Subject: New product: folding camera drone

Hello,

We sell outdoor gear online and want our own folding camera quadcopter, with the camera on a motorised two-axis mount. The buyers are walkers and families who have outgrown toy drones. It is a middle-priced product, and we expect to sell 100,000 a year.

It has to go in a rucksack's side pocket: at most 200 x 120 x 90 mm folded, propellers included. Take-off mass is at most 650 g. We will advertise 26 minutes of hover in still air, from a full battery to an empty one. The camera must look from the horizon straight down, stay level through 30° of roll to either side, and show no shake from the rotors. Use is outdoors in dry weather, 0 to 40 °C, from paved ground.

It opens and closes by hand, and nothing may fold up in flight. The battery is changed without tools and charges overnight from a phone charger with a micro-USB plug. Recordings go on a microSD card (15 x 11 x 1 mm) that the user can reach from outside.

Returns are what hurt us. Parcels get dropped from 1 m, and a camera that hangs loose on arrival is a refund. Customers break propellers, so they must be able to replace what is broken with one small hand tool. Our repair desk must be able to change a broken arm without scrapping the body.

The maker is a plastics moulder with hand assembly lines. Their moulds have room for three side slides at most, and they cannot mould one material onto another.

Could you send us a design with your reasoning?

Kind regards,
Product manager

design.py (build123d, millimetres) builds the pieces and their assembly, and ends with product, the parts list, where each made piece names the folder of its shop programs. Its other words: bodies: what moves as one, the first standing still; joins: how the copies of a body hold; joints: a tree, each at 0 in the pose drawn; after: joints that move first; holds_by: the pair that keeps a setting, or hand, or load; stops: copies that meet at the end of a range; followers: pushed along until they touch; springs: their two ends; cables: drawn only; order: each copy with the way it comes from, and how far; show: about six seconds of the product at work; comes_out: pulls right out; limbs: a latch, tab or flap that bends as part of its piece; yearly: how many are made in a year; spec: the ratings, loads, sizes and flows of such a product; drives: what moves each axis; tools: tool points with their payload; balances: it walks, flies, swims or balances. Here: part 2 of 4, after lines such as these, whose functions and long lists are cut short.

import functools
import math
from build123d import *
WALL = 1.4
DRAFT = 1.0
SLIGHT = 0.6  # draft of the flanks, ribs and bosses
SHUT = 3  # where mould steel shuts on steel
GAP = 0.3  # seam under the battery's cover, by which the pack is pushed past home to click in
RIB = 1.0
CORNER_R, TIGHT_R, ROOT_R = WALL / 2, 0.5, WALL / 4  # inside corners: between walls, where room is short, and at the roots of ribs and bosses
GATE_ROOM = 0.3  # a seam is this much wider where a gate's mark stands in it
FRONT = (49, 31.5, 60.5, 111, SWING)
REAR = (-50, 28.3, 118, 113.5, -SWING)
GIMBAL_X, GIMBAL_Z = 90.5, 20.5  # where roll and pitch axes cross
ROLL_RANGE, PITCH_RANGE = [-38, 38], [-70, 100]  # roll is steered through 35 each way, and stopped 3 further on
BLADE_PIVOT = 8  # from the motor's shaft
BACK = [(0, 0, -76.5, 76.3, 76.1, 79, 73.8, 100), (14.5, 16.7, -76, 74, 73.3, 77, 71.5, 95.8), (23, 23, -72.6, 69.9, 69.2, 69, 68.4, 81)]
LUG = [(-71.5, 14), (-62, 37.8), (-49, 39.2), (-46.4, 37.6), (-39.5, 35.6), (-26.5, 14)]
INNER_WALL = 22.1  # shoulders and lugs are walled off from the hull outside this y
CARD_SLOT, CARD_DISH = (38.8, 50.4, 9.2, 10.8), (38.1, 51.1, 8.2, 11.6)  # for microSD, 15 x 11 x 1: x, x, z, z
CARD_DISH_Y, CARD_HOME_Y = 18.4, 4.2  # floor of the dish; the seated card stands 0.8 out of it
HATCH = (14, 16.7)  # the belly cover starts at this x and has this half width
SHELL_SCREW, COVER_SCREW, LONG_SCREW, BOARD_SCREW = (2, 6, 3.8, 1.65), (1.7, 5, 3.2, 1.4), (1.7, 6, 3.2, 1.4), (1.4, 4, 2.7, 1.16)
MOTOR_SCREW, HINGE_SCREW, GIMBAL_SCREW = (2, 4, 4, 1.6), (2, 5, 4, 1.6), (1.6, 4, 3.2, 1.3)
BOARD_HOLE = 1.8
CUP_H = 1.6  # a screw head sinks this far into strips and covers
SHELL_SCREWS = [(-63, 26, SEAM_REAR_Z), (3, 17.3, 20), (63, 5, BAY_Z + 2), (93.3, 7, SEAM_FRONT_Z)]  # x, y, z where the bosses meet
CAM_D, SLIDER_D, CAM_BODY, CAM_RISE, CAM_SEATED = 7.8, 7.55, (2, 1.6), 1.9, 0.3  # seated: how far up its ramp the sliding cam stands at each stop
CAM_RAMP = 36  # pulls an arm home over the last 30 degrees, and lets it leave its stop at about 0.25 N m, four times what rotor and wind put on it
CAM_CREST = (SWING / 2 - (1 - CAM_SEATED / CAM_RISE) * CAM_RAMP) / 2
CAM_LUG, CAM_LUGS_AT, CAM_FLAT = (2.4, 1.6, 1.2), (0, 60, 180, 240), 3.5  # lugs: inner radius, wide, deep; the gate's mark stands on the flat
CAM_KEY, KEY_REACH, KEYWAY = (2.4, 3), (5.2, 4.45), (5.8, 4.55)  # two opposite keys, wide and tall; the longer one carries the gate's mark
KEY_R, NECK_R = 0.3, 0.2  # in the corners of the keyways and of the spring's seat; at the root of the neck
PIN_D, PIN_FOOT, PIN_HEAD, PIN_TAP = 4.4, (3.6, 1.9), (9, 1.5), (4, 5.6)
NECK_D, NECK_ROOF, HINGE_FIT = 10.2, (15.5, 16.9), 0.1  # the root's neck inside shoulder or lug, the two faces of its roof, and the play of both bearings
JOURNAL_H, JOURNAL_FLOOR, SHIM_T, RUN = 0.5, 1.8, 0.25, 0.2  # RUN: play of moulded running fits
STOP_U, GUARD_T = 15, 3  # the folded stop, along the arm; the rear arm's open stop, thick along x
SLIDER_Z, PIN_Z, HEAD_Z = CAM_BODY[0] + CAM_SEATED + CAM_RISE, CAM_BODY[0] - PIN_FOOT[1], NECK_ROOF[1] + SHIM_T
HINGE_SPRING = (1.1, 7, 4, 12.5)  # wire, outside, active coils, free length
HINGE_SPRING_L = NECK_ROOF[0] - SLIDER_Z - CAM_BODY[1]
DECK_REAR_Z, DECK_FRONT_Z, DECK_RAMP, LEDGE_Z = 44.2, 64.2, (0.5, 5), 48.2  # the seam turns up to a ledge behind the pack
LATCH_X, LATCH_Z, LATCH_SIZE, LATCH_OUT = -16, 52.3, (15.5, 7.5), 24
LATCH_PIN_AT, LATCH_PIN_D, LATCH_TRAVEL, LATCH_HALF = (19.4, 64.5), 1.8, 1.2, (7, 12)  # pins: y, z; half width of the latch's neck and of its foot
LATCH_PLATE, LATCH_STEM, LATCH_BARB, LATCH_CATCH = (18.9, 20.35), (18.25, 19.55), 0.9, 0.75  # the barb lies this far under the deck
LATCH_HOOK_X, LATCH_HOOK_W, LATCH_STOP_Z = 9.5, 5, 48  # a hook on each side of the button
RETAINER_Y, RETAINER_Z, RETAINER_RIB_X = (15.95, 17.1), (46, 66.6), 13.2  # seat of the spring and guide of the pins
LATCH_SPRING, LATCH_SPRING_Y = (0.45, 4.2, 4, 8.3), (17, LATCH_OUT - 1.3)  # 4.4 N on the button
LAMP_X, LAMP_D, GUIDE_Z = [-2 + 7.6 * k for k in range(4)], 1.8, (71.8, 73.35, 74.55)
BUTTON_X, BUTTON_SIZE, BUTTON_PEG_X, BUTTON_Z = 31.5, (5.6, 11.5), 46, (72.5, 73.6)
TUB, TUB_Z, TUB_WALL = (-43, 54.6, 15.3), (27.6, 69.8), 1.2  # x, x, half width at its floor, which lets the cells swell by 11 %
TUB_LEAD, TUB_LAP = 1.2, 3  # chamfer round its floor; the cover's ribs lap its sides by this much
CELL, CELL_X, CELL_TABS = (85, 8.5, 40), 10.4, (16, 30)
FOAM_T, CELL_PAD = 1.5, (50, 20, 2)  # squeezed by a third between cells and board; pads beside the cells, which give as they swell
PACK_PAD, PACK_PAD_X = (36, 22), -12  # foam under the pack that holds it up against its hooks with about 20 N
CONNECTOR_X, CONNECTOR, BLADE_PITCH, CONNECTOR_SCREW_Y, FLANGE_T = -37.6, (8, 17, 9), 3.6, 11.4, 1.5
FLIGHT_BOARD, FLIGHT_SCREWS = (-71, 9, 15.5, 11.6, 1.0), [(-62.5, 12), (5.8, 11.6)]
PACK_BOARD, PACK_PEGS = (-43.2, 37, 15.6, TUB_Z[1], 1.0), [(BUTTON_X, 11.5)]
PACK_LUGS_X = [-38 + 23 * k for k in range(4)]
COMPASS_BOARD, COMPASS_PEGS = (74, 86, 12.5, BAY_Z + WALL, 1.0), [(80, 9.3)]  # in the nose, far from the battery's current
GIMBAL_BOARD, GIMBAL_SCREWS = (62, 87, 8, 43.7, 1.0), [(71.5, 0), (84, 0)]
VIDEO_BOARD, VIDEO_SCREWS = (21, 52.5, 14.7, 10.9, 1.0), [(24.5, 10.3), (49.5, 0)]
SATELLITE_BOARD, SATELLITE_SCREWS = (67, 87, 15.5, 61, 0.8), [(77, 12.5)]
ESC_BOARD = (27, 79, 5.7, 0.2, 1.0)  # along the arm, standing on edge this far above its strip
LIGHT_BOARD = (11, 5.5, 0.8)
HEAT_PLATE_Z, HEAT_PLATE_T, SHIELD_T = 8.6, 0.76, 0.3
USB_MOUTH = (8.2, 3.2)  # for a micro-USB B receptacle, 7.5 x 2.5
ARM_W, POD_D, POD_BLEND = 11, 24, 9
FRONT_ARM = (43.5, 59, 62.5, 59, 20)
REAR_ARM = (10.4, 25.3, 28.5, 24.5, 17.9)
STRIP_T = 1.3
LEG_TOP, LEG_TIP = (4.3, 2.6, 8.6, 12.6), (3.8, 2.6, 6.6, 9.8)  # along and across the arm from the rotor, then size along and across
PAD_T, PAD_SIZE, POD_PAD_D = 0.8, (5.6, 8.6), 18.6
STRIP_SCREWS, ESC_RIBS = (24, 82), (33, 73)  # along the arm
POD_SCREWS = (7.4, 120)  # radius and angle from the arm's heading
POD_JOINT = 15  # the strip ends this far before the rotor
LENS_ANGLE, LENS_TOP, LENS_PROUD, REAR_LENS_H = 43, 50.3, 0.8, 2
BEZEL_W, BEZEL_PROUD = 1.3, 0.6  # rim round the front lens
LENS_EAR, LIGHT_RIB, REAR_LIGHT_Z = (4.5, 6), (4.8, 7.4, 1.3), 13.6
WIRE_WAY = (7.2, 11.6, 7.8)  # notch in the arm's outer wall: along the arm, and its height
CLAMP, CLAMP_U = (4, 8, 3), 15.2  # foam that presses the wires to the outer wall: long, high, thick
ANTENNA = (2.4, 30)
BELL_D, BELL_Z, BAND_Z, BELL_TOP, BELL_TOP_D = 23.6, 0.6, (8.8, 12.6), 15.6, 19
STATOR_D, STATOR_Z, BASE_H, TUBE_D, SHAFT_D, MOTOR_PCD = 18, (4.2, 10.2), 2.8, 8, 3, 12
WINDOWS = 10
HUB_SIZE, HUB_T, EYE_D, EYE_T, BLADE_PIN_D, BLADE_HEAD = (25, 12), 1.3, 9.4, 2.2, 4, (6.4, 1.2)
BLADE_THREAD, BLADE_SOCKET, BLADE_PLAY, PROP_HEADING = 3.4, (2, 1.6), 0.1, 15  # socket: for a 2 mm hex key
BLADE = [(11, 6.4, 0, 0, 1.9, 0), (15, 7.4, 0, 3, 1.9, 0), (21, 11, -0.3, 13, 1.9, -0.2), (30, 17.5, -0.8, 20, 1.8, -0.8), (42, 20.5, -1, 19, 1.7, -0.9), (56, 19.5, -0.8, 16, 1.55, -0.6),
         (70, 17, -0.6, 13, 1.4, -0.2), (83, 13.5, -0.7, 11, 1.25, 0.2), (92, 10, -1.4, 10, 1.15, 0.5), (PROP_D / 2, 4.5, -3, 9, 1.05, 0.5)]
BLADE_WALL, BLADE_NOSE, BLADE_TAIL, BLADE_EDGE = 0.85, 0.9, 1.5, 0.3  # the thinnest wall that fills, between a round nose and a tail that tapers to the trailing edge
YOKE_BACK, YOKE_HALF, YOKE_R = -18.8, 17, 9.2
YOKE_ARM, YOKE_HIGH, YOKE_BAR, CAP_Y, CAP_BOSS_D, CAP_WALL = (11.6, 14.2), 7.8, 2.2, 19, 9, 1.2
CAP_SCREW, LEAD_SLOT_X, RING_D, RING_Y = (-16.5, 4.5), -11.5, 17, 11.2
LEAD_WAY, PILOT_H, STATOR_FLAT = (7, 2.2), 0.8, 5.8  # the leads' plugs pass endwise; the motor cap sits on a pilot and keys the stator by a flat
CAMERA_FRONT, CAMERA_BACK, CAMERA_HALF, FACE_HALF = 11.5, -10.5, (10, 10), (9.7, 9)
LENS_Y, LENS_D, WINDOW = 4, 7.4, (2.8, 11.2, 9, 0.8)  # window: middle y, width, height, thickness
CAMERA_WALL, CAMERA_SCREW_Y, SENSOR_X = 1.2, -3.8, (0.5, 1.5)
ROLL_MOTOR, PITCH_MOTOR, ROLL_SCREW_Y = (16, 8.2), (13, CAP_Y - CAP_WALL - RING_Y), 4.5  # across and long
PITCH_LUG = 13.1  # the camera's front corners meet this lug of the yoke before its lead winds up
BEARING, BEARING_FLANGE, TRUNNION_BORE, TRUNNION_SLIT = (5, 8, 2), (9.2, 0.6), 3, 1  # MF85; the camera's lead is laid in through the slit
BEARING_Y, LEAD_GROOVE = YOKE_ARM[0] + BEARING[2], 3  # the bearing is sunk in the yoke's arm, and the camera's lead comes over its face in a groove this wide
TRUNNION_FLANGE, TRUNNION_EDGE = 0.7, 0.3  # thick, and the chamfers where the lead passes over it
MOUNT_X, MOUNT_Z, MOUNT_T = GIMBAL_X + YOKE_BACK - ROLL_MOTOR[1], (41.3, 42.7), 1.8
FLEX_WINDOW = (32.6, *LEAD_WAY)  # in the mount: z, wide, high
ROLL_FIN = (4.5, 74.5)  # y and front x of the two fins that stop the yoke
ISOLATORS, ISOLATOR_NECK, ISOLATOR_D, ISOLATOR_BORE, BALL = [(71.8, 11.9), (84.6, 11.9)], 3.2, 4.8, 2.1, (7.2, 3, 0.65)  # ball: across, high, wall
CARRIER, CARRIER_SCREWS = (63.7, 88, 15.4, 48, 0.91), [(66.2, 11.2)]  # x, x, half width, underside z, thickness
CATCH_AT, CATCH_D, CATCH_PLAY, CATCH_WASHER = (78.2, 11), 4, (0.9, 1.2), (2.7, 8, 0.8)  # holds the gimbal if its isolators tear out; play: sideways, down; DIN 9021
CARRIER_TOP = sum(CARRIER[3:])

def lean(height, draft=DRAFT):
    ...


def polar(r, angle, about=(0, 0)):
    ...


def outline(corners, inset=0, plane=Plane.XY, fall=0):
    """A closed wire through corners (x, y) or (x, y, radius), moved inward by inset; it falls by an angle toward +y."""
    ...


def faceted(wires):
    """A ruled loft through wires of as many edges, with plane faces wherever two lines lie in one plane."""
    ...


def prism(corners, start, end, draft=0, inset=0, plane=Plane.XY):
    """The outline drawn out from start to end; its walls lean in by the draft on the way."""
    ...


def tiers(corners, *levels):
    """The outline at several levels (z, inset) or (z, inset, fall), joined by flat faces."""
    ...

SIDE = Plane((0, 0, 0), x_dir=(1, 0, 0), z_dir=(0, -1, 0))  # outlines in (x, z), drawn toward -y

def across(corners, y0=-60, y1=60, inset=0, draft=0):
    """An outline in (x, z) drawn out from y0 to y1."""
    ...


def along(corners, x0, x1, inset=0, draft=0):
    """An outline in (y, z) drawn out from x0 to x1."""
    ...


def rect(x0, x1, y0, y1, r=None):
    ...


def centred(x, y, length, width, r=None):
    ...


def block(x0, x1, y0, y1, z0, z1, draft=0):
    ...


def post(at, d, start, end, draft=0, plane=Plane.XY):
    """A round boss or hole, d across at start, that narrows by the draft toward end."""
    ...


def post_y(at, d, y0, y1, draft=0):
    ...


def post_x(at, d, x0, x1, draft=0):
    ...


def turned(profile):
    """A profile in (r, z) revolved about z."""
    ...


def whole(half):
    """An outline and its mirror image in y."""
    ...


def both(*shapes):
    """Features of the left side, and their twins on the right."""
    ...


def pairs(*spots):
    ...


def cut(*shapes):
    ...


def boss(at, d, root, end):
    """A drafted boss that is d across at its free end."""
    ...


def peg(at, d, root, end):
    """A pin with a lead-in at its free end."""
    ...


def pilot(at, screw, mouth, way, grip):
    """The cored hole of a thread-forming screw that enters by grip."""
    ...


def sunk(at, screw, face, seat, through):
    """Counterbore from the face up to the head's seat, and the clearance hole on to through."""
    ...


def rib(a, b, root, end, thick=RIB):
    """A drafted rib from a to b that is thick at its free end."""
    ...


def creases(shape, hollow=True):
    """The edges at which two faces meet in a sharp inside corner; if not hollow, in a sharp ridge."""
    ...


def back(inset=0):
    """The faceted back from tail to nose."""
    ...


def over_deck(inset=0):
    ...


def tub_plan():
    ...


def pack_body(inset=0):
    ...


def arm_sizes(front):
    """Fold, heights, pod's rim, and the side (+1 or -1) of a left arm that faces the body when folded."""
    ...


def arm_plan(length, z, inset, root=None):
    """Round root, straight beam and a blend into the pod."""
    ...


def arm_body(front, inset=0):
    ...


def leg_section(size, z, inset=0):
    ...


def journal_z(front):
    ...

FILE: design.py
def make_satellite_shield():
    with BuildPart() as shield:
        with BuildSketch():
            RectangleRounded(SATELLITE_BOARD[1] - SATELLITE_BOARD[0], 2 * SATELLITE_BOARD[2], 2)
            with Locations(pairs((0, SATELLITE_SCREWS[0][1]))):
                Circle(BOARD_HOLE / 2, mode=Mode.SUBTRACT)
        extrude(amount=SHIELD_T)
    return shield.part


def make_foot_pad():
    with BuildPart() as pad:
        with BuildSketch():
            RectangleRounded(*PAD_SIZE, 2.2)
        extrude(amount=PAD_T)
    return pad.part


def make_pod_pad():
    with BuildPart() as pad:
        with BuildSketch():
            Circle(POD_PAD_D / 2)
        extrude(amount=PAD_T)
    return pad.part


# ---- Battery
def latch_window(grow=0):
    return centred(LATCH_X, LATCH_Z, LATCH_SIZE[0] + 2 * grow, LATCH_SIZE[1] + 2 * grow, 1.4 + grow)


def button_plan(grow=0):
    return centred(BUTTON_X, 0, BUTTON_SIZE[0] + 2 * grow, BUTTON_SIZE[1] + 2 * grow, 2.4 + grow)


def usb_mouth(x0, x1):
    return along(centred(0, sum(PACK_BOARD[3:]) + 1.3, *USB_MOUTH, 0.8), x0, x1)


def tub(inset=0):
    if inset:
        return prism(tub_plan(), TUB_Z[0] + inset, TUB_Z[1] + 1, -SLIGHT, inset)
    return tiers(tub_plan(), (TUB_Z[0], TUB_LEAD), (TUB_Z[0] + TUB_LEAD, -lean(TUB_LEAD, SLIGHT)), (TUB_Z[1], -lean(TUB_Z[1] - TUB_Z[0], SLIGHT)))


def make_battery_cover():
    board = sum(PACK_BOARD[3:])
    with BuildPart() as cover:
        add(pack_body())
        cut(pack_body(TUB_WALL + 0.1))
        fillet(creases(cover.part), (TUB_WALL + 0.1) / 2)
        # ribs that lap the tub's sides, with a lead-in
        y, end = TUB[2] + lean(TUB_Z[1] - TUB_Z[0], SLIGHT) + 0.04, TUB_Z[1] - TUB_LAP
        lap = [(y - 0.08, 78), (y + 0.04, end + 0.5), (y + 0.45, end), (y + 1.2, end), (y + 1.35, 78)]
        add(both(along(lap, -50, 60) & pack_body(TUB_WALL / 2)))
        # ribs that stiffen the skirts and carry the latches' retainers
        add(both(*[rib((LATCH_X + dx, RETAINER_Y[1]), (LATCH_X + dx, 30), 78, RETAINER_Z[0]) & pack_body(TUB_WALL / 2) for dx in (-RETAINER_RIB_X, RETAINER_RIB_X)]))
        fillet(creases(cover.part), TUB_WALL / 4)
        add(over_deck(GAP), mode=Mode.INTERSECT)
        # lugs that hold the board down on the tub's rim, and pegs that place it
        add(both(*[rib((x, y - 1), (x, y + 0.5), 78, board) & pack_body(TUB_WALL / 2) for x in PACK_LUGS_X]))
        for at in pairs(*PACK_PEGS):
            add([boss(at, 3, 78, board) & pack_body(TUB_WALL / 2), peg(at, BOARD_HOLE - 0.1, board + 0.3, PACK_BOARD[3] - 0.5)])
        add([boss((BUTTON_PEG_X, 0), 4, BUTTON_Z[1] + 1, BUTTON_Z[1]), peg((BUTTON_PEG_X, 0), 2, BUTTON_Z[1] + 0.5, BUTTON_Z[0] - 0.6)])
        cut(prism(button_plan(0.2), BUTTON_Z[1] - 0.5, 80), *[post((x, 0), LAMP_D, BUTTON_Z[1], 80) for x in LAMP_X])
        cut(*both(across(latch_window(0.15), LATCH_PLATE[1] - 1, 30)), usb_mouth(-50, TUB[0] - 0.5))
    return cover.part


def make_battery_tub():
    with BuildPart() as case:
        add(tub())
        cut(tub(TUB_WALL))
        fillet(creases(case.part), TUB_WALL / 2)
        # window and screw cups of the socket, and the cells' end stop
        floor, stop = TUB_Z[0] + TUB_WALL, CELL_X - CELL[0] / 2 - 0.8
        add(rib((stop, -CONNECTOR[1] / 2), (stop, CONNECTOR[1] / 2), floor - 0.3, floor + CONNECTOR[2]))
        fillet(creases(case.part), TUB_WALL / 4)
        cut(prism(centred(CONNECTOR_X, 0, CONNECTOR[0] - 2, CONNECTOR[1] - 2, 0.6), TUB_Z[0] - 1, floor + 1))
        for at in pairs((CONNECTOR_X, CONNECTOR_SCREW_Y)):
            add(boss(at, 5.6, floor - 0.3, floor + CUP_H))
            cut(*sunk(at, COVER_SCREW, TUB_Z[0], TUB_Z[0] + CUP_H, floor + CUP_H))
    return case.part


def make_battery_latch():
    """The left one, in its place; the right one is the same piece turned round."""
    (y0, y1), (neck, foot), (pin_y, pin_z) = LATCH_PLATE, LATCH_HALF, LATCH_PIN_AT
    catch, low, high = DECK_REAR_Z - WALL - 0.02, LATCH_Z - LATCH_SIZE[1] / 2 - 1.8, LATCH_Z + LATCH_SIZE[1] / 2 + 1.6
    with BuildPart() as latch:
        half = [(foot, low), (foot, LATCH_Z), (neck + 2.5, high), (neck, pin_z - 3), (neck, pin_z)]
        add(across([*[(LATCH_X + dx, z) for dx, z in half], *[(LATCH_X - dx, z) for dx, z in half[::-1]]], y0, y1))
        add(post_x(LATCH_PIN_AT, LATCH_PIN_D, LATCH_X - foot + 0.5, LATCH_X + foot - 0.5))
        add(across(latch_window(), y1, LATCH_OUT - 0.6, draft=DRAFT))
        add(across(latch_window(), LATCH_OUT - 0.6, LATCH_OUT, lean(LATCH_OUT - 0.6 - y1), 45))
        tip = LATCH_STEM[1] + LATCH_BARB
        hook = [(LATCH_STEM[0], low + 1.5), (LATCH_STEM[1], low + 1.5), (LATCH_STEM[1], catch), (tip, catch), (tip, catch - 0.6), (pin_y, catch - 2.8), (LATCH_STEM[0], catch - 2.8)]
        add([along(hook, LATCH_X + dx - LATCH_HOOK_W / 2, LATCH_X + dx + LATCH_HOOK_W / 2) for dx in (-LATCH_HOOK_X, LATCH_HOOK_X)])
        add([across(centred(LATCH_X + dx, LATCH_STOP_Z, 2.4, 1.2), y0 + 0.2, RETAINER_Y[1] + LATCH_TRAVEL, draft=DRAFT) for dx in (-4.5, 4.5)])  # stops
        cut(post_y((LATCH_X, LATCH_Z), LATCH_SPRING[1] + 0.6, y0 - 0.2, LATCH_SPRING_Y[1], DRAFT))
        cut(*[across(centred(LATCH_X + dx, LATCH_Z, 2.8, 4.8, 0.6), y0 - 0.2, LATCH_SPRING_Y[1], draft=DRAFT) for dx in (-5, 5)])
    return latch.part


def make_latch_retainer():
    """Shuts latch and spring into the cover before the tub comes"""
    (y0, y1), (z0, z1), (pin_y, pin_z), reach = RETAINER_Y, RETAINER_Z, LATCH_PIN_AT, RETAINER_RIB_X + RIB / 2
    slot = LATCH_PIN_D + RUN
    with BuildPart() as retainer:
        add(along([(y0, z0 + 1.5), (y0 + 0.4, z0), (y1 - 0.02, z0), (y1 - 0.02 - lean(z1 - z0, SLIGHT), z1), (y0, z1)], LATCH_X - reach, LATCH_X + reach))
        add(post_y((LATCH_X, LATCH_Z), LATCH_SPRING[1] - 2 * LATCH_SPRING[0] - 0.3, y0 + 0.5, y1 + 1.4, DRAFT))
        for way in (1, -1):
            x0, x1 = sorted(LATCH_X + way * dx for dx in (LATCH_HALF[0] + RUN, RETAINER_RIB_X - RIB / 2 - 0.3))
            add(across(rect(x0, x1, 2 * pin_z - z1, z1), y0 + 0.5, pin_y + 0.7, draft=SLIGHT))
        bottom = pin_y - LATCH_TRAVEL + RUN / 2
        cut(post_x((bottom, pin_z), slot, LATCH_X - reach, LATCH_X + reach), block(LATCH_X - reach, LATCH_X + reach, bottom, 30, pin_z - slot / 2, pin_z + slot / 2))
    return retainer.part


def coil(spring, length):
    with BuildPart() as tube:
        with BuildSketch():
            Circle(spring[1] / 2)
            Circle(spring[1] / 2 - spring[0], mode=Mode.SUBTRACT)
        extrude(amount=length)
    return tube.part


def make_latch_spring():
    return coil(LATCH_SPRING, LATCH_SPRING_Y[1] - LATCH_SPRING_Y[0])


def make_power_button():
    z0, z1 = BUTTON_Z
    with BuildPart() as button:
        add(prism(button_plan(), z1, 78, DRAFT) & back())
        add([prism(button_plan(0.6), z0, z1 - 0.3), prism(button_plan(), z0, z1), block(BUTTON_X, BUTTON_PEG_X, -1.2, 1.2, z0, z1), post((BUTTON_PEG_X, 0), 4.6, z0, z1)])
        cut(post((BUTTON_PEG_X, 0), 2.04, z0 - 1, z1 + 1), prism(button_plan(-1.2), z0 - 0.1, z1 + 0.5, DRAFT))
        add(boss((BUTTON_X, 0), 1.8, z1 + 0.6, z0))  # presses the switch
    return button.part


def make_light_guide():
    with BuildPart() as guide:
        add(prism(rect(LAMP_X[0] - 2, LAMP_X[-1] + 2, -1.6, 1.6, 1), *GUIDE_Z[1:]))
        add([peg((x, 0), LAMP_D - (0.04 if x == LAMP_X[0] else 0.34), GUIDE_Z[1], BACK[0][4]) for x in LAMP_X])  # the first one locates it
        add([boss((x, 0), LAMP_D, GUIDE_Z[1] + 0.2, GUIDE_Z[0]) for x in LAMP_X])
    return guide.part


def flat_pad(length, width, thickness, r=2):
    with BuildPart() as pad:
        with BuildSketch():
            RectangleRounded(length, width, r)
        extrude(amount=thickness)
    return pad.part


def make_cell_foam():
    return flat_pad(PACK_BOARD[1] - (CELL_X - CELL[0] / 2) - 8, 2 * PACK_BOARD[2] - 12, FOAM_T)


def make_cell_pad():
    return flat_pad(*CELL_PAD)


def make_pack_pad():
    return flat_pad(*PACK_PAD, FOAM_T)


# ---- Arms. The left ones are drawn; the right ones are their mirror images.
def pod_screws(length):
    return [polar(POD_SCREWS[0], way * POD_SCREWS[1], (length, 0)) for way in (1, -1)]


def motor_screws(length):
    return [polar(MOTOR_PCD / 2, a, (length, 0)) for a in (60, 180, 300)]


def lens_window(grow=0):
    """Wedge that holds the front lens."""
    half, low = POD_D / 2 * math.sin(math.radians(LENS_ANGLE)) + grow, FRONT_ARM[0]
    wide = half + lean(LENS_TOP - low + 3, SHUT)
    return along([(-wide, low - 3), (wide, low - 3), (half, LENS_TOP + grow, 1.5), (-half, LENS_TOP + grow, 1.5)], FRONT[3] + 3, FRONT[3] + 20)


def bezel(seam, end, edge):
    """The raised rim round the front lens, from the pod's seam to its chamfered end."""
    r, way = POD_D / 2, math.copysign(1, end - seam)
    rim = turned([(r - 1, seam), (r + BEZEL_PROUD, seam), (r + BEZEL_PROUD - lean(end - seam), end - way * edge), (r - 0.4, end), (r - 1, end)])
    return Pos(FRONT[3], 0) * rim & lens_window(BEZEL_W)


def wire_notch(front):
    base, side = journal_z(front) - JOURNAL_H, arm_sizes(front)[3]
    return prism(rect(*WIRE_WAY[:2], -side * 4, -side * 8), base + WIRE_WAY[2], base - 1, -SHUT)


@functools.cache
def left_arm(front):
    (*_, length, _), (low, outer, inner, root, _), pod, side = arm_sizes(front)
    base, seat, inside = journal_z(front) - JOURNAL_H, pod - WALL, arm_body(front, WALL / 2)
    with BuildPart() as arm:
        add(arm_body(front))
        cut(arm_body(front, WALL) - prism(rect(-10, KEYWAY[0] + 1.1, -10, 10), root, 0, DRAFT))
        fillet(creases(arm.part), CORNER_R)
        # a web and a bulkhead box in the root, where the stops press; the wires pass along the outer wall
        web = -side * (ARM_W / 2 - WALL - CLAMP[2] - 0.15 - RIB / 2)
        bulkhead = rib((STOP_U, -6 if front else web), (STOP_U, side * 6), root, base + 0.5) - prism(rect(STOP_U - 2, STOP_U + 2, web, -side * 8), base + CLAMP[1] + 1, base - 1)
        add((rib((KEYWAY[0] + 0.6, web), (CLAMP_U + CLAMP[0] / 2, web), root, base + 0.5) + bulkhead) & inside)
        # bosses of the strip and of leg or lens, and ribs for the speed controller and the light board
        edge, (u0, u1, half) = low + ESC_BOARD[3] + 2 * ESC_BOARD[2], LIGHT_RIB
        add([boss((u, 0), 3.4, inner, low + CUP_H) & inside for u in STRIP_SCREWS])
        add([boss(at, 3.6, seat + 0.3, low + CUP_H) for at in pod_screws(length)])
        add([rib((u, -6), (u, 6), inner, edge - 1.2) & inside for u in ESC_RIBS])
        add(prism(rect(length + u0, length + u1, -half, half), low + 1.5 if front else REAR_LIGHT_Z, seat + 0.3, -SLIGHT))
        fillet(creases(arm.part), ROOT_R)
        cut(*[pilot(at, COVER_SCREW, low + CUP_H, 1, 3.7) for at in [*[(u, 0) for u in STRIP_SCREWS], *pod_screws(length)]])
        cut(*[block(u - 2, u + 2, -0.6, 0.6, low, edge + 0.1) for u in ESC_RIBS])
        # neck and bore of the hinge cartridge, the sliding cam's keyways and the wires' way out
        journal, key = journal_z(front), (CAM_KEY[0] + RUN) / 2
        add(post((0, 0), NECK_D, root - 1, journal + NECK_ROOF[1], SLIGHT))
        fillet(creases(arm.part).filter_by(GeomType.CIRCLE).sort_by(SortBy.LENGTH)[-1], NECK_R)
        bore = post((0, 0), CAM_D + HINGE_FIT + 2 * lean(2, SLIGHT), journal - 2, journal + NECK_ROOF[0], SLIGHT)
        cut(bore.fillet(KEY_R, bore.edges().sort_by(Axis.Z)[-1:]), post((0, 0), PIN_D + HINGE_FIT, journal, journal + HEAD_Z))
        cut(prism(rect(-KEYWAY[1], KEYWAY[0], -key, key, KEY_R), journal + SLIDER_Z + CAM_BODY[1] + CAM_RISE + RUN, base - 1, -SLIGHT, 0.04))
        cut(wire_notch(front))
        # motor seat
        cut(post((length, 0), 6.5, seat - 1, pod + 1), *[post(at, MOTOR_SCREW[0] + 0.25, seat - 1, pod + 1) for at in motor_screws(length)])
        cut(prism(centred(length - 9.6, 0, 1.7, 5, 0.7), seat - 1, pod + 1))
        if front:
            add(bezel(low, LENS_TOP + BEZEL_W, BEZEL_PROUD))
            cut(lens_window(0.1) - post((length, 0), 2 * u1 + 2, 0, 90))
    return arm.part


def make_front_arm_left():
    return left_arm(True)


def make_front_arm_right():
    return mirror(left_arm(True), Plane.XZ)


def make_rear_arm_left():
    return left_arm(False)


def make_rear_arm_right():
    return mirror(left_arm(False), Plane.XZ)


def cups(spots, top):
    """Sunk seats for cover screws in a plate whose inner face lies at top."""
    for at in spots:
        add(boss(at, 5.6, top - 0.3, top + CUP_H))
        cut(*sunk(at, COVER_SCREW, top - STRIP_T - 1, top + CUP_H - STRIP_T, top + CUP_H))


def arm_plate(front, u0, u1):
    """The part of the arm's underside between u0 and u1."""
    (*_, length, _), (low, *_), _, _ = arm_sizes(front)
    plate = Solid.make_loft([arm_plan(length, z, inset) for z, inset in ((low, 0), (low - STRIP_T, 0.35))], ruled=True)
    return plate & block(u0, u1, -20, 20, 0, 90)


def strip(front):
    (*_, length, _), (low, *_, ridge), _, _ = arm_sizes(front)
    with BuildPart() as cover:
        add(arm_plate(front, ridge + 1, length - POD_JOINT - GATE_ROOM - 0.1) if front else arm_plate(front, ridge + 1, length - 5) - post((length, 0), POD_D + 2 * (GATE_ROOM + 0.1), 0, 90))
        cups([(u, 0) for u in STRIP_SCREWS], low)
        # ribs that fit between the arm's walls and hold the speed controller's edge
        for u in ESC_RIBS:
            add(rib((u, WALL + 0.15 - ARM_W / 2), (u, ARM_W / 2 - WALL - 0.15), low - 0.3, low + 1.2) - block(u - 2, u + 2, -0.6, 0.6, low + ESC_BOARD[3], low + 5))
    return cover.part


def make_front_strip():
    return strip(True)


def make_rear_strip():
    return strip(False)


def leg_body(inset=0):
    low = FRONT_ARM[0]
    return Pos(FRONT[3], 0) * faceted([leg_section(LEG_TOP, low + CUP_H + 0.1 if inset else low - 0.5, inset), leg_section(LEG_TIP, PAD_T + inset, inset)])


@functools.cache
def make_leg_left():
    with BuildPart() as leg:
        add([arm_plate(True, FRONT[3] - POD_JOINT, 200), leg_body(), bezel(FRONT_ARM[0], FRONT_ARM[0] - STRIP_T + 0.1, 0.7)])
        # spigot that enters the pod and carries the leg's bending to the screws
        low = FRONT_ARM[0]
        add(post((FRONT[3], 0), POD_D - 2 * WALL - RUN, low, low + CUP_H, SHUT) & block(0, FRONT[3] + LENS_EAR[0] - RUN, -20, 20, 0, 90))
        cut(leg_body(STRIP_T))
        cups(pod_screws(FRONT[3]), FRONT_ARM[0])
    return leg.part


def make_leg_right():
    return mirror(make_leg_left(), Plane.XZ)


def make_front_lens():
    low, r, at = FRONT_ARM[0], POD_D / 2, (FRONT[3], 0)
    half = r * math.sin(math.radians(LENS_ANGLE))
    wide = half + lean(LENS_TOP - low, SHUT)
    with BuildPart() as lens:
        add(Pos(*at) * turned([(r - WALL - 0.1, low), (r + LENS_PROUD, low, 0.6), (r + LENS_PROUD, LENS_TOP, 0.6), (r - WALL - 0.1, LENS_TOP)]))
        # ears behind the pod's wall; the gate's mark stands free on top of one
        ears = (post(at, 2 * r - 1, low, LENS_TOP - 1) - post(at, 2 * (r - WALL - 1.3), 0, 90)) & block(FRONT[3] + LENS_EAR[0], 200, LENS_EAR[1], r, 0, 90)
        add(both(ears))
        add(along([(-wide, low, 1.5), (wide, low, 1.5), (half, LENS_TOP, 1.5), (-half, LENS_TOP, 1.5)], FRONT[3] + 3, FRONT[3] + 20, -0.1, DRAFT) + post(at, 2 * (r - WALL - 0.15), low, LENS_TOP), mode=Mode.INTERSECT)
    return lens.part


def make_rear_lens():
    low, r = REAR_ARM[0], POD_D / 2
    with BuildPart() as lens:
        with BuildSketch(SIDE):
            Polygon((0, low - REAR_LENS_H), (r - 1.6, low - REAR_LENS_H), (r, low - 0.5), (r, low), (r - WALL - 0.15, low), (r - WALL - 0.2, low + 1), (r - WALL - 1.2, low + 1), (r - WALL - 1.3, low - REAR_LENS_H + 1.2), (0, low - REAR_LENS_H + 1.2), align=None)
        revolve(axis=Axis.Z)
        add([boss(at, 5.6, low - 1, low + 0.1) for at in pod_screws(0)])
        cups(pod_screws(0), low)
    return lens.part


def make_cable_clamp():
    with BuildPart() as clamp:
        with BuildSketch():
            RectangleRounded(*CLAMP[:2], 1)
        extrude(amount=CLAMP[2])
    return clamp.part


# ---- Hinge cartridge
def lobes(way):
    """Two face-cam lobes with radial ramps, on z = 0."""
    spoke = lambda angle, h: Wire.make_polygon([(*polar(r, angle), way * z) for r, z in ((1, -0.5), (CAM_D, -0.5), (CAM_D, h), (1, h))])
    lobe = faceted([spoke(a, h) for a, h in ((-CAM_CREST - CAM_RAMP, 0), (-CAM_CREST, CAM_RISE), (CAM_CREST, CAM_RISE), (CAM_CREST + CAM_RAMP, 0))])
    return [lobe, Rot(0, 0, 180) * lobe]


def make_fixed_cam():
    """Its rim is the arm's lower bearing."""
    r0, wide, deep = CAM_LUG
    with BuildPart() as cam:
        add([post((0, 0), CAM_D + 1, 0, CAM_BODY[0]), *[Pos(0, 0, CAM_BODY[0]) * lobe for lobe in lobes(1)]])
        add([Rot(0, 0, a) * block(r0, CAM_D, -wide / 2, wide / 2, 0.1, -deep, DRAFT) for a in CAM_LUGS_AT])
        add(post((0, 0), CAM_D, 0, 5, SLIGHT) + post((0, 0), CAM_D, 0, -deep, DRAFT), mode=Mode.INTERSECT)
        cut(post((0, 0), PIN_FOOT[0], -2, 5), post((0, 0), PIN_D + RUN, CAM_BODY[0], 5), block(-5, 5, CAM_FLAT, 5, -2, 5))
    return cam.part


def make_sliding_cam():
    (wide, tall), root = CAM_KEY, SLIDER_D / 2 - 0.4
    with BuildPart() as cam:
        add([post((0, 0), CAM_D + 1, 0, CAM_BODY[1]), *lobes(-1)])
        add(post((0, 0), SLIDER_D, CAM_BODY[1], -3, SLIGHT), mode=Mode.INTERSECT)
        add([Rot(0, 0, a) * prism([(root, -wide / 2), (reach, -wide / 2, KEY_R), (reach, wide / 2, KEY_R), (root, wide / 2)], CAM_BODY[1], CAM_BODY[1] - tall, SLIGHT) for a, reach in zip((0, 180), KEY_REACH)])
        cut(post((0, 0), PIN_D + RUN, -3, 4))
    return cam.part


def pin_profile():
    """From its knurled foot, which is 0.06 tight in the fixed cam."""
    foot, r, head, shoulder, under_head = PIN_FOOT[0] / 2 + 0.03, PIN_D / 2, PIN_HEAD[0] / 2, PIN_FOOT[1], HEAD_Z - PIN_Z
    top = under_head + PIN_HEAD[1]
    return [(0, 0), (foot - 0.2, 0), (foot, 0.2), (foot, shoulder), (r, shoulder), (r, under_head), (head, under_head), (head, top - 0.3), (head - 0.3, top), (0, top)]

def make_hinge_pin():
    with BuildPart() as pin:
        with BuildSketch(SIDE):
            Polygon(*pin_profile(), align=None)
        revolve(axis=Axis.Z)
        cut(post((0, 0), HINGE_SCREW[0], 0, PIN_TAP[0]), post((0, 0), 1.6, 0, PIN_TAP[1] - 0.5))  # tapped M2
    return pin.part


def make_hinge_spring():
    return coil(HINGE_SPRING, HINGE_SPRING_L)


def make_hinge_shim():
    """Thrust washer under the pin's head."""
    with BuildPart() as shim:
        with BuildSketch():
            Circle(PIN_HEAD[0] / 2)
            Circle((PIN_D + RUN) / 2, mode=Mode.SUBTRACT)
        extrude(amount=SHIM_T)
    return shim.part


def make_rear_shim():
    """Covers the open top of a lower lug; its origin is the hinge."""
    corners = [(-58.5, INNER_WALL + 0.3), (-58.5, 31), (LUG[1][0] + 3, LUG[1][1]), *LUG[2:5], (-33.6, 25.6), (-37, 25.6), (-37, INNER_WALL + 0.3)]
    with BuildPart() as shim:
        with BuildSketch():
            Polygon(*[(x - REAR[0], y - REAR[1]) for x, y in corners][::-1], align=None)
            Circle(CAM_D / 2 + 0.15, mode=Mode.SUBTRACT)
            with Locations((0, -CAM_D / 2)):
                Rectangle(CAM_D - 2, CAM_D, mode=Mode.SUBTRACT)
        extrude(amount=SHIM_T)
    return shim.part


# ---- Propellers
def blade_section(row):
    radius, chord, sweep, pitch, thick, rise = row
    camber, cos, sin = 0.05 * chord * min(pitch / 10, 1), math.cos(math.radians(pitch)), math.sin(math.radians(pitch))

    def spot(x, way):
        """On the upper or lower face, x behind the nose."""
        share, nose, tail = x / chord, min(x / BLADE_NOSE, 1), min((chord - x) / BLADE_TAIL, 1)
        body = BLADE_WALL + (thick - BLADE_WALL) * abs(math.sin(math.pi * share ** 0.65))
        thickness = math.sqrt(nose * (2 - nose)) * (BLADE_EDGE + (body - BLADE_EDGE) * tail * (2 - tail))
        height = 4 * camber * share * (1 - share) + way * thickness / 2 - camber / 2
        return Vector(radius - BLADE_PIVOT, sweep + (0.5 - share) * chord * cos, rise + (0.5 - share) * chord * sin + height)

    between = [BLADE_NOSE + (chord - BLADE_TAIL - BLADE_NOSE) * share for share in (0, 0.15, 0.45, 0.8, 1)]
    stations = [0.08 * BLADE_NOSE, 0.35 * BLADE_NOSE, *between, chord - BLADE_TAIL / 2, chord]
    points = [*[spot(x, -1) for x in stations[::-1]], spot(0, 1), *[spot(x, 1) for x in stations]]
    knots = [0.03, 0.07, 0.14, 0.28, 0.5, 0.73, 0.86, 0.93, 1]
    return Wire([Edge.make_spline(points, parameters=[*[-k for k in knots[::-1]], 0, *knots]), Edge.make_line(points[-1], points[0])])


@functools.cache
def make_propeller_blade_a():
    """Turns anticlockwise, seen from above. Its origin is the pivot."""
    with BuildPart() as blade:
        add(Solid.make_loft([blade_section(row) for row in BLADE]))
        with BuildSketch(Plane.XY.offset(-EYE_T / 2)):
            Circle(EYE_D / 2)
        extrude(amount=EYE_T)
        cut(post((0, 0), BLADE_PIN_D + 0.2, -2, 2))
    return blade.part


def make_propeller_blade_b():
    return mirror(make_propeller_blade_a(), Plane.XZ)


def make_propeller_hub():
    with BuildPart() as hub:
        with BuildSketch():
            SlotOverall(*HUB_SIZE)
        extrude(amount=HUB_T)
        add(turned([(0, HUB_T), (3, HUB_T), (2.9, HUB_T + 3.4, 0.8), (0, HUB_T + 3.4)]))
        cut(post((0, 0), SHAFT_D + 0.1, -0.1, 3), *[post((x, 0), BLADE_PIN_D + 0.3, -1, 2) for x in (-BLADE_PIVOT, BLADE_PIVOT)])
    return hub.part


def blade_screw_profile(thread_d):
    (head, high), r, shank = BLADE_HEAD, thread_d / 2, HUB_T + EYE_T + 2 * BLADE_PLAY
    return [(0, -BLADE_THREAD), (r - 0.2, -BLADE_THREAD), (r, 0.2 - BLADE_THREAD), (r, 0), (BLADE_PIN_D / 2, 0), (BLADE_PIN_D / 2, shank), (head / 2, shank), (head / 2, shank + high - 0.4), (head / 2 - 0.6, shank + high), (0, shank + high)]


def make_blade_screw():
    """Its shoulder passes blade and hub, and seats on the bell."""
    profile = blade_screw_profile(2)
    with BuildPart() as screw:
        with BuildSketch(SIDE):
            Polygon(*profile, align=None)
        revolve(axis=Axis.Z)
        with BuildSketch(Plane.XY.offset(profile[-1][1])):
            RegularPolygon(BLADE_SOCKET[0] / 2, 6, major_radius=False)
        extrude(amount=-BLADE_SOCKET[1], mode=Mode.SUBTRACT)
    return screw.part


# ---- Gimbal. The mount stands in the body's frame, the yoke, its caps and the camera's halves about the crossing of the axes.
def mount_holes(start):
    return [along(centred(0, *FLEX_WINDOW, 0.6), start, MOUNT_X + 1), *[post_x((y, GIMBAL_Z), d, start, MOUNT_X + 1) for y, d in ((-ROLL_SCREW_Y, 1.85), (0, 4.1), (ROLL_SCREW_Y, 1.85))]]


def make_gimbal_mount():
    z0, z1 = MOUNT_Z
    rear, half, r = MOUNT_X - MOUNT_T, ROLL_MOTOR[0] / 2, BALL[0] / 2
    (x0, y), (x1, _) = ISOLATORS
    with BuildPart() as mount:
        add(prism(whole([(rear - 0.3, half + 0.5), (x0 - r, half + 0.5), (x0 - r, y + r, 3), (x1 + r, y + r, r), (x1 + r, 6), (GIMBAL_BOARD[1], 4)]), z0, z1))
        low = GIMBAL_Z - half + 1
        add(along([(-half - 0.5, z0), (-half, low, 6.5), (half, low, 6.5), (half + 0.5, z0)], rear - 1, MOUNT_X + 1) & across([(rear - 0.3, z0), (rear + 0.1, low - 1), (MOUNT_X, low - 1), (MOUNT_X, FLEX_WINDOW[0] + FLEX_WINDOW[2] / 2 + 0.4), (MOUNT_X + 0.1, z0)]))
        fillet(creases(mount.part), CORNER_R)
        # fins that brace the wall, and that the yoke meets at each end of its roll
        stop = math.radians(ROLL_RANGE[1])
        add(both(rib((MOUNT_X - 0.8, ROLL_FIN[0]), ROLL_FIN[::-1], z0 + 0.1, GIMBAL_Z + (YOKE_HIGH + 0.02 + (ROLL_FIN[0] + RIB / 2) * math.sin(stop)) / math.cos(stop))))
        add(boss(CATCH_AT, CATCH_D, z1 - 0.1, CARRIER_TOP + CATCH_PLAY[1]))
        for at in GIMBAL_SCREWS:
            add([boss(at, 3.8, z1 - 0.1, GIMBAL_BOARD[3]), boss(at, 3.8, z0 + 0.1, z0 - 1.4)])
        fillet([corner for corner in creases(mount.part) if corner.center().Z > FLEX_WINDOW[0] + FLEX_WINDOW[2]], ROOT_R)
        cut(pilot(CATCH_AT, SHELL_SCREW, CARRIER_TOP + CATCH_PLAY[1], -1, SHELL_SCREW[1] - CATCH_WASHER[2]), *[pilot(at, BOARD_SCREW, GIMBAL_BOARD[3], -1, 4) for at in GIMBAL_SCREWS])
        cut(*[post(at, ISOLATOR_NECK, z0 - 1, z1 + 1) for at in pairs(*ISOLATORS)])
        cut(*mount_holes(rear - 1))
    return mount.part


def make_gimbal_carrier():
    """The gimbal is hung from it on the bench. The catch passes through one large hole, the lead through the other"""
    x0, x1, half, _, thick = CARRIER
    with BuildPart() as carrier:
        with BuildSketch():
            RectangleRounded(x1 - x0, 2 * half, 3)
            for spots, d in ((ISOLATORS, ISOLATOR_NECK), ([CATCH_AT], CATCH_D + 2 * CATCH_PLAY[0]), (CARRIER_SCREWS, COVER_SCREW[0] + 0.2)):
                with Locations(board_holes(CARRIER, spots)):
                    Circle(d / 2, mode=Mode.SUBTRACT)
        extrude(amount=thick)
    return carrier.part


def make_isolator():
    """A hollow ball of 0.2 N/mm in 30 Shore A: the gimbal bounces at 27 Hz and feels a tenth of the rotors' 90 Hz. A blunt rod pushes its closed tip through the carrier"""
    low, high, top = MOUNT_Z[1] - MOUNT_Z[0], CARRIER[3] - MOUNT_Z[0], CARRIER_TOP - MOUNT_Z[0]
    neck, r, bore, (ball, tall, wall), mid = ISOLATOR_NECK / 2, ISOLATOR_D / 2, ISOLATOR_BORE / 2, BALL, (low + high) / 2
    with BuildPart() as isolator:
        with BuildSketch(SIDE):
            with BuildLine():
                Polyline((bore, mid - tall / 2 + wall), (bore, -1.2), (neck, -1.2), (r, -0.4), (r, 0), (neck, 0), (neck, low), (r, low), (r, low + 0.6), (neck, low + 0.7), (neck, mid - tall / 2))
                ThreePointArc((neck, mid - tall / 2), (ball / 2, mid), (neck, mid + tall / 2))
                Polyline((neck, mid + tall / 2), (neck, high - 0.7), (r, high - 0.6), (r, high), (neck, high), (neck, top), (r, top), (r, top + 0.4), (neck, top + 0.9), (0.8, top + 2.4), (0, top + 2.4),
                         (0, top + 1.6), (0.5, top + 1.6), (bore, top + 0.6), (bore, mid + tall / 2 - wall), (neck, mid + tall / 2 - wall))
                ThreePointArc((neck, mid + tall / 2 - wall), (ball / 2 - wall, mid), (neck, mid - tall / 2 + wall))
                Line((neck, mid - tall / 2 + wall), (bore, mid - tall / 2 + wall))
            make_face()
        revolve(axis=Axis.Z)
    return isolator.part


def yoke_side(y0, y1, inset=0, draft=0):
    """An arm of the yoke, seen from the side, with its round end."""
    return across(rect(YOKE_BACK, 0, -YOKE_HIGH, YOKE_HIGH), y0, y1, inset, draft) + post_y((0, 0), 2 * (YOKE_R - inset), y0, y1, draft)


def yoke_holes():
    """Left: the pitch motor's way; right: the bearing's seat and the groove of the camera's lead; rear: for the roll motor. Both arms have the caps' holes and a slot for a flexible lead."""
    inner, outer = YOKE_ARM
    arm = [*[post_y((CAP_SCREW[0], way * CAP_SCREW[1]), 0.8 * BOARD_SCREW[0], outer + 0.1, outer - 3.4, SLIGHT) for way in (1, -1)], across(centred(LEAD_SLOT_X, 0, *LEAD_WAY[::-1], 0.5), inner - 0.3, outer + 1)]
    seat = [post_y((0, 0), BEARING_FLANGE[0] + RUN, -outer - 1, BEARING_FLANGE[1] - BEARING_Y), post_y((0, 0), BEARING[1] + 0.1, -outer, 0.3 - inner),
            across(rect(LEAD_SLOT_X, 0, -LEAD_GROOVE / 2, LEAD_GROOVE / 2), -outer - 1, -BEARING_Y)]
    rear = [post_x((0, 0), 3.1, YOKE_BACK - 1, YOKE_BACK + 1.8), *[post_x((y, 0), 1.85, YOKE_BACK - 1, YOKE_BACK + YOKE_BAR + 0.3) for y in (-ROLL_SCREW_Y, ROLL_SCREW_Y)]]
    return [*arm, post_y((0, 0), PITCH_MOTOR[0] + 1, inner - 0.3, outer + 1)], [*[hole.mirror(Plane.XZ) for hole in arm], *seat], rear


def make_yoke():
    inner, outer = YOKE_ARM
    corner, front = CAP_SCREW[0] + 2, YOKE_BACK + YOKE_BAR
    with BuildPart() as yoke:
        add(yoke_side(-outer, outer))
        opening = whole([(front, inner - 2.4), (corner, inner - 1.2), (corner + 1, inner), (20, inner)])
        cut(tiers(opening, (-12, -lean(12)), (0, 0), (12, -lean(12))))
        add(block(front - 0.5, -PITCH_LUG, -1.2, 1.2, -2.5, 2.5))
        add(post_y((0, 0), 2 * (YOKE_R - CAP_WALL) - 0.1, outer - 0.1, outer + PILOT_H, DRAFT) & block(-4, 20, 0, 20, -20, 20))
        cut(*[hole for side in yoke_holes() for hole in side])
    return yoke.part


def make_side_cap():
    """Right side: covers the bearing and the camera's lead."""
    outer = -YOKE_ARM[1]
    with BuildPart() as cap:
        add(yoke_side(outer, 0.5 - YOKE_HALF, 0, DRAFT))
        add(yoke_side(0.5 - YOKE_HALF, -YOKE_HALF, lean(YOKE_HALF - 0.5 + outer), 45))
        add([post_y((0, 0), CAP_BOSS_D, -YOKE_HALF, 0.4 - CAP_Y, DRAFT), post_y((0, 0), CAP_BOSS_D - 0.06, 0.4 - CAP_Y, -CAP_Y, 45)])
        cut(yoke_side(outer + 0.1, CAP_WALL - YOKE_HALF, CAP_WALL, DRAFT), post_y((0, 0), CAP_BOSS_D - 2 * CAP_WALL, outer, CAP_WALL - CAP_Y, DRAFT))
        fillet(creases(cap.part, hollow=False).filter_by(GeomType.CIRCLE).sort_by(SortBy.RADIUS)[0], CAP_WALL)  # the boss's mouth, where the lead turns into the trunnion
        add([post_y((CAP_SCREW[0], way * CAP_SCREW[1]), d, 0.5 - YOKE_HALF, end, SLIGHT) for way in (1, -1) for d, end in ((2.8, outer), (0.8 * BOARD_SCREW[0] - 0.08, outer + 1.6))])  # pegs
    return cap.part


def make_motor_cap():
    """Left side: the drum that carries the pitch motor."""
    outer = YOKE_ARM[1]
    with BuildPart() as cap:
        add([yoke_side(outer, YOKE_HALF, 0, DRAFT), post_y((0, 0), 2 * YOKE_R + 0.4, outer, CAP_Y - 0.5, DRAFT), post_y((0, 0), 2 * YOKE_R + 0.25, CAP_Y - 0.5, CAP_Y, 45)])
        cut(across(rect(CAP_SCREW[0] + 2.9, 0, CAP_WALL - YOKE_HIGH, YOKE_HIGH - CAP_WALL), outer - 0.1, YOKE_HALF - CAP_WALL, draft=DRAFT), post_y((0, 0), 2 * (YOKE_R - CAP_WALL), outer - 0.1, CAP_Y - CAP_WALL, DRAFT))
        add(post_y((0, 0), PITCH_MOTOR[0] + 3.4, CAP_Y - 1, CAP_Y - CAP_WALL - 0.7) - (post_y((0, 0), PITCH_MOTOR[0] + 0.06, CAP_Y, outer) & block(-20, STATOR_FLAT + 0.03, 0, 30, -20, 20)))  # seat of the motor's base
        for way in (1, -1):
            at = (CAP_SCREW[0], way * CAP_SCREW[1])
            cut(post_y(at, BOARD_SCREW[2] + 0.3, YOKE_HALF + 1, outer + 1.1), post_y(at, BOARD_SCREW[0] + 0.25, YOKE_HALF, outer - 1))
    return cap.part


def make_trunnion():
    """Hollow pivot of the camera, along z from its flange"""
    r, bore, length = BEARING[0] / 2, TRUNNION_BORE / 2, BEARING_Y - CAMERA_HALF[0] + CAMERA_WALL
    rim, face, edge = r + 0.4, -TRUNNION_FLANGE, TRUNNION_EDGE
    with BuildPart() as pin:
        with BuildSketch(SIDE):
            Polygon((bore, face + edge), (bore + edge, face), (rim - edge, face), (rim, face + edge), (rim, 0), (r - 0.03, 0), (r - 0.03, length - 0.3), (r - 0.2, length), (bore + 0.1, length), align=None)
        revolve(axis=Axis.Z)
        cut(block(-BEARING[0], 0, -TRUNNION_SLIT / 2, TRUNNION_SLIT / 2, -1, length + 1))
    return pin.part


def camera_body(front, inset=0):
    end, half = (CAMERA_FRONT, FACE_HALF) if front else (CAMERA_BACK, (FACE_HALF[0], FACE_HALF[1] - 1))
    way, edge = math.copysign(1, end), 0.7 if front else 2
    section = lambda h, x, more: outline(centred(0, 0, 2 * h[0], 2 * h[1], 4), inset + more, Plane.YZ.offset(x))
    if inset:
        return faceted([section(CAMERA_HALF, -0.1 * way, 0), section(half, end - way * (edge + 1), 0), section(half, end - way * (2.1 if front else inset), 0.3 if front else 1.6)])
    return faceted([section(CAMERA_HALF, 0, 0), section(half, end - way * edge, 0), section(half, end, 0.7 * edge)])


def camera_pivots():
    """Seats of the trunnion and of the motor's hub, which has two flats."""
    return [post_y((0, 0), BEARING[0] + 0.06, -7, -RING_Y - 1), post_y((0, 0), BEARING[0] + 0.06, 7, RING_Y + 1) & block(-5, 5, 0, 20, -2.03, 2.03)]


def camera_screw_well():
    return post_x((CAMERA_SCREW_Y, 0), LONG_SCREW[2] + 0.6, CAMERA_BACK - 0.5, SENSOR_X[0] - 1, SLIGHT)


def camera_half(front):
    way = 1 if front else -1
    add(camera_body(front))
    add(post_y((0, 0), RING_D, -RING_Y, RING_Y) & prism([(0, -RING_Y), (way * 12, lean(12) - RING_Y), (way * 12, RING_Y - lean(12)), (0, RING_Y)], -12, 12))
    cut(camera_body(front, CAMERA_WALL))
    cut(*camera_pivots())


def make_camera_front():
    y, wide, high, thick = WINDOW
    with BuildPart() as case:
        camera_half(True)
        cut(along(centred(0, 0, 2 * FACE_HALF[0], 2 * FACE_HALF[1], 4), CAMERA_FRONT - 0.2, 20, 1.1))
        cut(along(centred(y, 0, wide + 0.2, high + 0.2, high / 2 + 0.05), CAMERA_FRONT - 0.2 - thick, 20), post_x((LENS_Y, 0), LENS_D + 0.2, 5, 20))
        add(post_x((CAMERA_SCREW_Y, 0), 3.8, CAMERA_FRONT - 1.5, SENSOR_X[1], SLIGHT))
        cut(post_x((CAMERA_SCREW_Y, 0), 0.8 * LONG_SCREW[0], SENSOR_X[1] - 0.1, SENSOR_X[1] + 5, SLIGHT))
    return case.part


def make_camera_back():
    with BuildPart() as case:
        camera_half(False)
        at = (CAMERA_SCREW_Y, 0)
        add(post_x(at, 5.9, CAMERA_BACK + 0.5, SENSOR_X[0], SLIGHT))
        cut(camera_screw_well(), post_x(at, LONG_SCREW[0] + 0.25, -2, 2))
    return case.part


def make_camera_window():
    with BuildPart() as pane:
        with BuildSketch():
            SlotOverall(*WINDOW[1:3])
        extrude(amount=WINDOW[3])
    return pane.part


# ---- Bare boards
def bare_board(length, width, thickness, holes=(), r=1.5):
    with BuildPart() as board:
        with BuildSketch():
            RectangleRounded(length, width, r)
            if holes:
                with Locations(holes):
                    Circle(BOARD_HOLE / 2, mode=Mode.SUBTRACT)
        extrude(amount=thickness)
    return board.part


def middle(board):
    return (board[0] + board[1]) / 2


def board_holes(board, screws):
    return [(x - middle(board), y) for x, y in pairs(*screws)]


def screwed_board(board, screws):
    return bare_board(board[1] - board[0], 2 * board[2], board[4], board_holes(board, screws))


def make_flight_board():
    """Notched round the tubes of two shell screws."""
    with BuildPart() as board:
        add(screwed_board(FLIGHT_BOARD, [*FLIGHT_SCREWS, (CONNECTOR_X, CONNECTOR_SCREW_Y)]))
        cut(*[post(at, 7.4, -1, 2) for at in board_holes(FLIGHT_BOARD, [SHELL_SCREWS[1][:2]])])
    return board.part


def make_battery_board():
    return screwed_board(PACK_BOARD, PACK_PEGS)


def make_compass_board():
    return screwed_board(COMPASS_BOARD, COMPASS_PEGS)


def make_gimbal_board():
    return screwed_board(GIMBAL_BOARD, GIMBAL_SCREWS)


def make_speed_controller():
    return screwed_board(ESC_BOARD, [])


def make_light_board():
    return bare_board(*LIGHT_BOARD, r=1)


# ---- Bought parts
@functools.cache
def make_screw(screw, tapping=False):
    """Pan head with a cross recess; the shank points to -z."""
    d, length, head, high = screw
    tip = [(0.1 * d, -length), (d / 2, 0.8 * d - length)] if tapping else [(0.38 * d, -length), (d / 2, 0.12 * d - length)]
    with BuildPart() as part:
        add(turned([(0, -length), *tip, (d / 2, 0), (head / 2, 0), (head / 2, 0.5 * high), (0.33 * head, high), (0, high)]))
        with BuildSketch(Plane.XY.offset(high)):
            Rectangle(0.55 * head, 0.13 * head)
            Rectangle(0.13 * head, 0.55 * head)
        extrude(amount=-0.55 * high, mode=Mode.SUBTRACT)
    return part.part


def make_motor_base():
    with BuildPart() as base:
        add(turned([(3, 0), (BELL_D / 2 - 0.9, 0), (BELL_D / 2 - 0.9, BELL_Z - 0.2), (STATOR_D / 2 - 0.6, BELL_Z - 0.2), (STATOR_D / 2 - 0.6, BASE_H), (TUBE_D / 2, BASE_H), (TUBE_D / 2, STATOR_Z[1] + 0.8), (SHAFT_D / 2 + 0.03, STATOR_Z[1] + 0.8), (SHAFT_D / 2 + 0.03, 1), (3, 1)]))
        cut(*[post(at, MOTOR_SCREW[0], 0, BASE_H) for at in motor_screws(0)], block(-12, 0.7 - STATOR_D / 2, -2.4, 2.4, -1, BASE_H))
    return base.part


def make_motor_stator():
    """Twelve wound teeth."""
    z0, z1 = STATOR_Z
    with BuildPart() as stator:
        with BuildSketch(Plane.XY.offset(z0)):
            Circle(STATOR_D / 2)
            Circle(STATOR_D / 2 - 0.6, mode=Mode.SUBTRACT)
            with PolarLocations(STATOR_D / 2, 12, 15):
                Rectangle(2, 0.9, mode=Mode.SUBTRACT)
            Circle(TUBE_D / 2 + 1)
            Circle(TUBE_D / 2, mode=Mode.SUBTRACT)
        extrude(amount=z1 - z0)
        winding = faceted([outline(centred(0, (z0 + z1) / 2, wide, z1 - z0 + 2.4, 0.9), plane=Plane.YZ.offset(r)) for r, wide in ((TUBE_D / 2 + 0.6, 2.1), (STATOR_D / 2 - 0.45, 3.5))])
        add([Rot(0, 0, 30 * k) * winding for k in range(12)])
    return stator.part


def make_motor_bell():
    """Bell with its shaft, fourteen magnets and ten windows."""
    r, gap, roof = BELL_D / 2, STATOR_D / 2 + 0.25, BAND_Z[1] - 0.6
    with BuildPart() as bell:
        add(turned([(0, 0.2), (2.2, 0.2), (2.2, 0.9), (SHAFT_D / 2, 0.9), (SHAFT_D / 2, STATOR_Z[1] + 0.9), (2.4, STATOR_Z[1] + 0.9), (2.4, roof), (r - 1.3, roof), (r - 1.1, BELL_Z), (r, BELL_Z), (r, BAND_Z[0]), (r - 0.4, BAND_Z[1]),
                    (BELL_TOP_D / 2 + 0.4, BELL_TOP - 0.5), (BELL_TOP_D / 2, BELL_TOP), (SHAFT_D / 2, BELL_TOP), (SHAFT_D / 2, BELL_TOP + 2.5), (0, BELL_TOP + 2.5)]))
        add([Rot(0, 0, 360 / 14 * k) * block(gap, r - 1.05, -1.7, 1.7, STATOR_Z[0] - 0.6, BAND_Z[0] + 0.3) for k in range(14)])
        pane = lambda x, wide, high: outline(centred(0, sum(BAND_Z) / 2, wide, high, 0.4), plane=Plane.YZ.offset(x))
        cut(*[Rot(0, 0, 360 / WINDOWS * k) * faceted([pane(r - 2.2, 3.8, 2), pane(r + 0.2, 5.6, 3)]) for k in range(WINDOWS)])
        cut(*[post((x, 0), d, BELL_TOP, end) for x in (-BLADE_PIVOT, BLADE_PIVOT) for d, end in ((2, roof - 1), (2.2, BELL_TOP - 0.5))])
    return bell.part


def gimbal_stator(motor, roll):
    """Base plate, bearing tube and nine wound teeth; along +z from its mounting face."""
    d, length = motor
    with BuildPart() as stator:
        add([post((0, 0), d, 0, 1.4), post((0, 0), 4.6, 1.4, length - 2.6)])
        add([Rot(0, 0, 40 * k) * block(2, d / 2 - 1.7, -0.8, 0.8, 2.8 if roll else 1.9, length - 2.8) for k in range(9)])
        if roll:
            add([post((0, 0), 4, 0, -1), post((0, 0), d - 3.4, 1.4, 2.6)])
            cut(*[post((x, 0), GIMBAL_SCREW[0], 0, 2.6) for x in (-ROLL_SCREW_Y, ROLL_SCREW_Y)])
        else:
            cut(block(STATOR_FLAT, d, -d, d, 0, 1.4))
        cut(post((0, 0), 2.06, 0.5, length))
    return stator.part


def gimbal_rotor(motor, roll):
    """Magnet cup with its shaft."""
    d, length = motor
    with BuildPart() as rotor:
        add(turned([(0, 0.8), (1, 0.8), (1, length - 2.4), (d / 2 - 1.4, length - 2.4), (d / 2 - 1.4, 1.7), (d / 2, 1.7), (d / 2, length), (0, length)]))
        if roll:
            add(post((0, 0), 3, length, length + 1.5))
            cut(*[post((x, 0), GIMBAL_SCREW[0], length, length - 2.4) for x in (-ROLL_SCREW_Y, ROLL_SCREW_Y)])
        else:
            add(post((0, 0), BEARING[0], length, length + 2.3) & block(-5, 5, -2, 2, 0, 20))
    return rotor.part


def ring(d0, d1, height):
    with BuildPart() as part:
        with BuildSketch():
            Circle(d1 / 2)
            Circle(d0 / 2, mode=Mode.SUBTRACT)
        extrude(amount=height)
    return part.part


def make_bearing_outer_ring():
    with BuildPart() as outer:
        add([ring(BEARING[1] - 1.4, *BEARING[1:]), ring(BEARING[1], *BEARING_FLANGE)])
    return outer.part


def make_camera_module():
    with BuildPart() as module:
        add(along(centred(0, 0, 15.4, 15, 2.5), *SENSOR_X))
        add([along(centred(LENS_Y - 0.5, 0, 8.4, 9, 1), SENSOR_X[1], 5), post_x((LENS_Y, 0), LENS_D, 5, CAMERA_FRONT - 1.2)])
        cut(post_x((LENS_Y, 0), LENS_D - 1.6, CAMERA_FRONT - 1.1, CAMERA_FRONT - 2, 50), post_x((CAMERA_SCREW_Y, 0), 1.9, -1, 3))
    return module.part


def make_video_module():
    x, z = middle(VIDEO_BOARD), VIDEO_BOARD[4]
    with BuildPart() as module:
        add(screwed_board(VIDEO_BOARD, VIDEO_SCREWS))
        add(block(-8, 8, -3, 12, HEAT_PLATE_Z + HEAT_PLATE_T - VIDEO_BOARD[3], 0))  # processor and memory, with their thermal pad
        add([block(-8, 9, 1, 13, z, z + 2.2), block(VIDEO_BOARD[0] - x, VIDEO_BOARD[0] - x + 4, 1, 7.2, z, z + 2.2)])  # radio's can, socket of the lead
        add(block(CARD_SLOT[0] - x - 0.4, CARD_SLOT[1] - x + 0.4, 0.3 - HATCH[1], 0.3 - CARD_HOME_Y, -1.8, 0))  # push-push socket for microSD
        cut(block(CARD_SLOT[0] - x + 0.2, CARD_SLOT[1] - x - 0.2, -20, -CARD_HOME_Y, -1.45, -0.35))
    return module.part


def make_satellite_module():
    with BuildPart() as module:
        add(bare_board(SATELLITE_BOARD[1] - SATELLITE_BOARD[0], 2 * SATELLITE_BOARD[2], SATELLITE_BOARD[4], board_holes(SATELLITE_BOARD, SATELLITE_SCREWS)))
        add([prism(centred(0, 0, 18, 18, 2), SATELLITE_BOARD[4], SATELLITE_BOARD[4] + 4), post((1.5, 0), 2, 4, SATELLITE_BOARD[4] + 4.6)])  # ceramic patch
    return module.part


def make_antenna():
    with BuildPart() as antenna:
        add([post((0, 0), ANTENNA[0] + 1, 0, 12), post((0, 0), ANTENNA[0], 12, ANTENNA[1])])
    return antenna.part
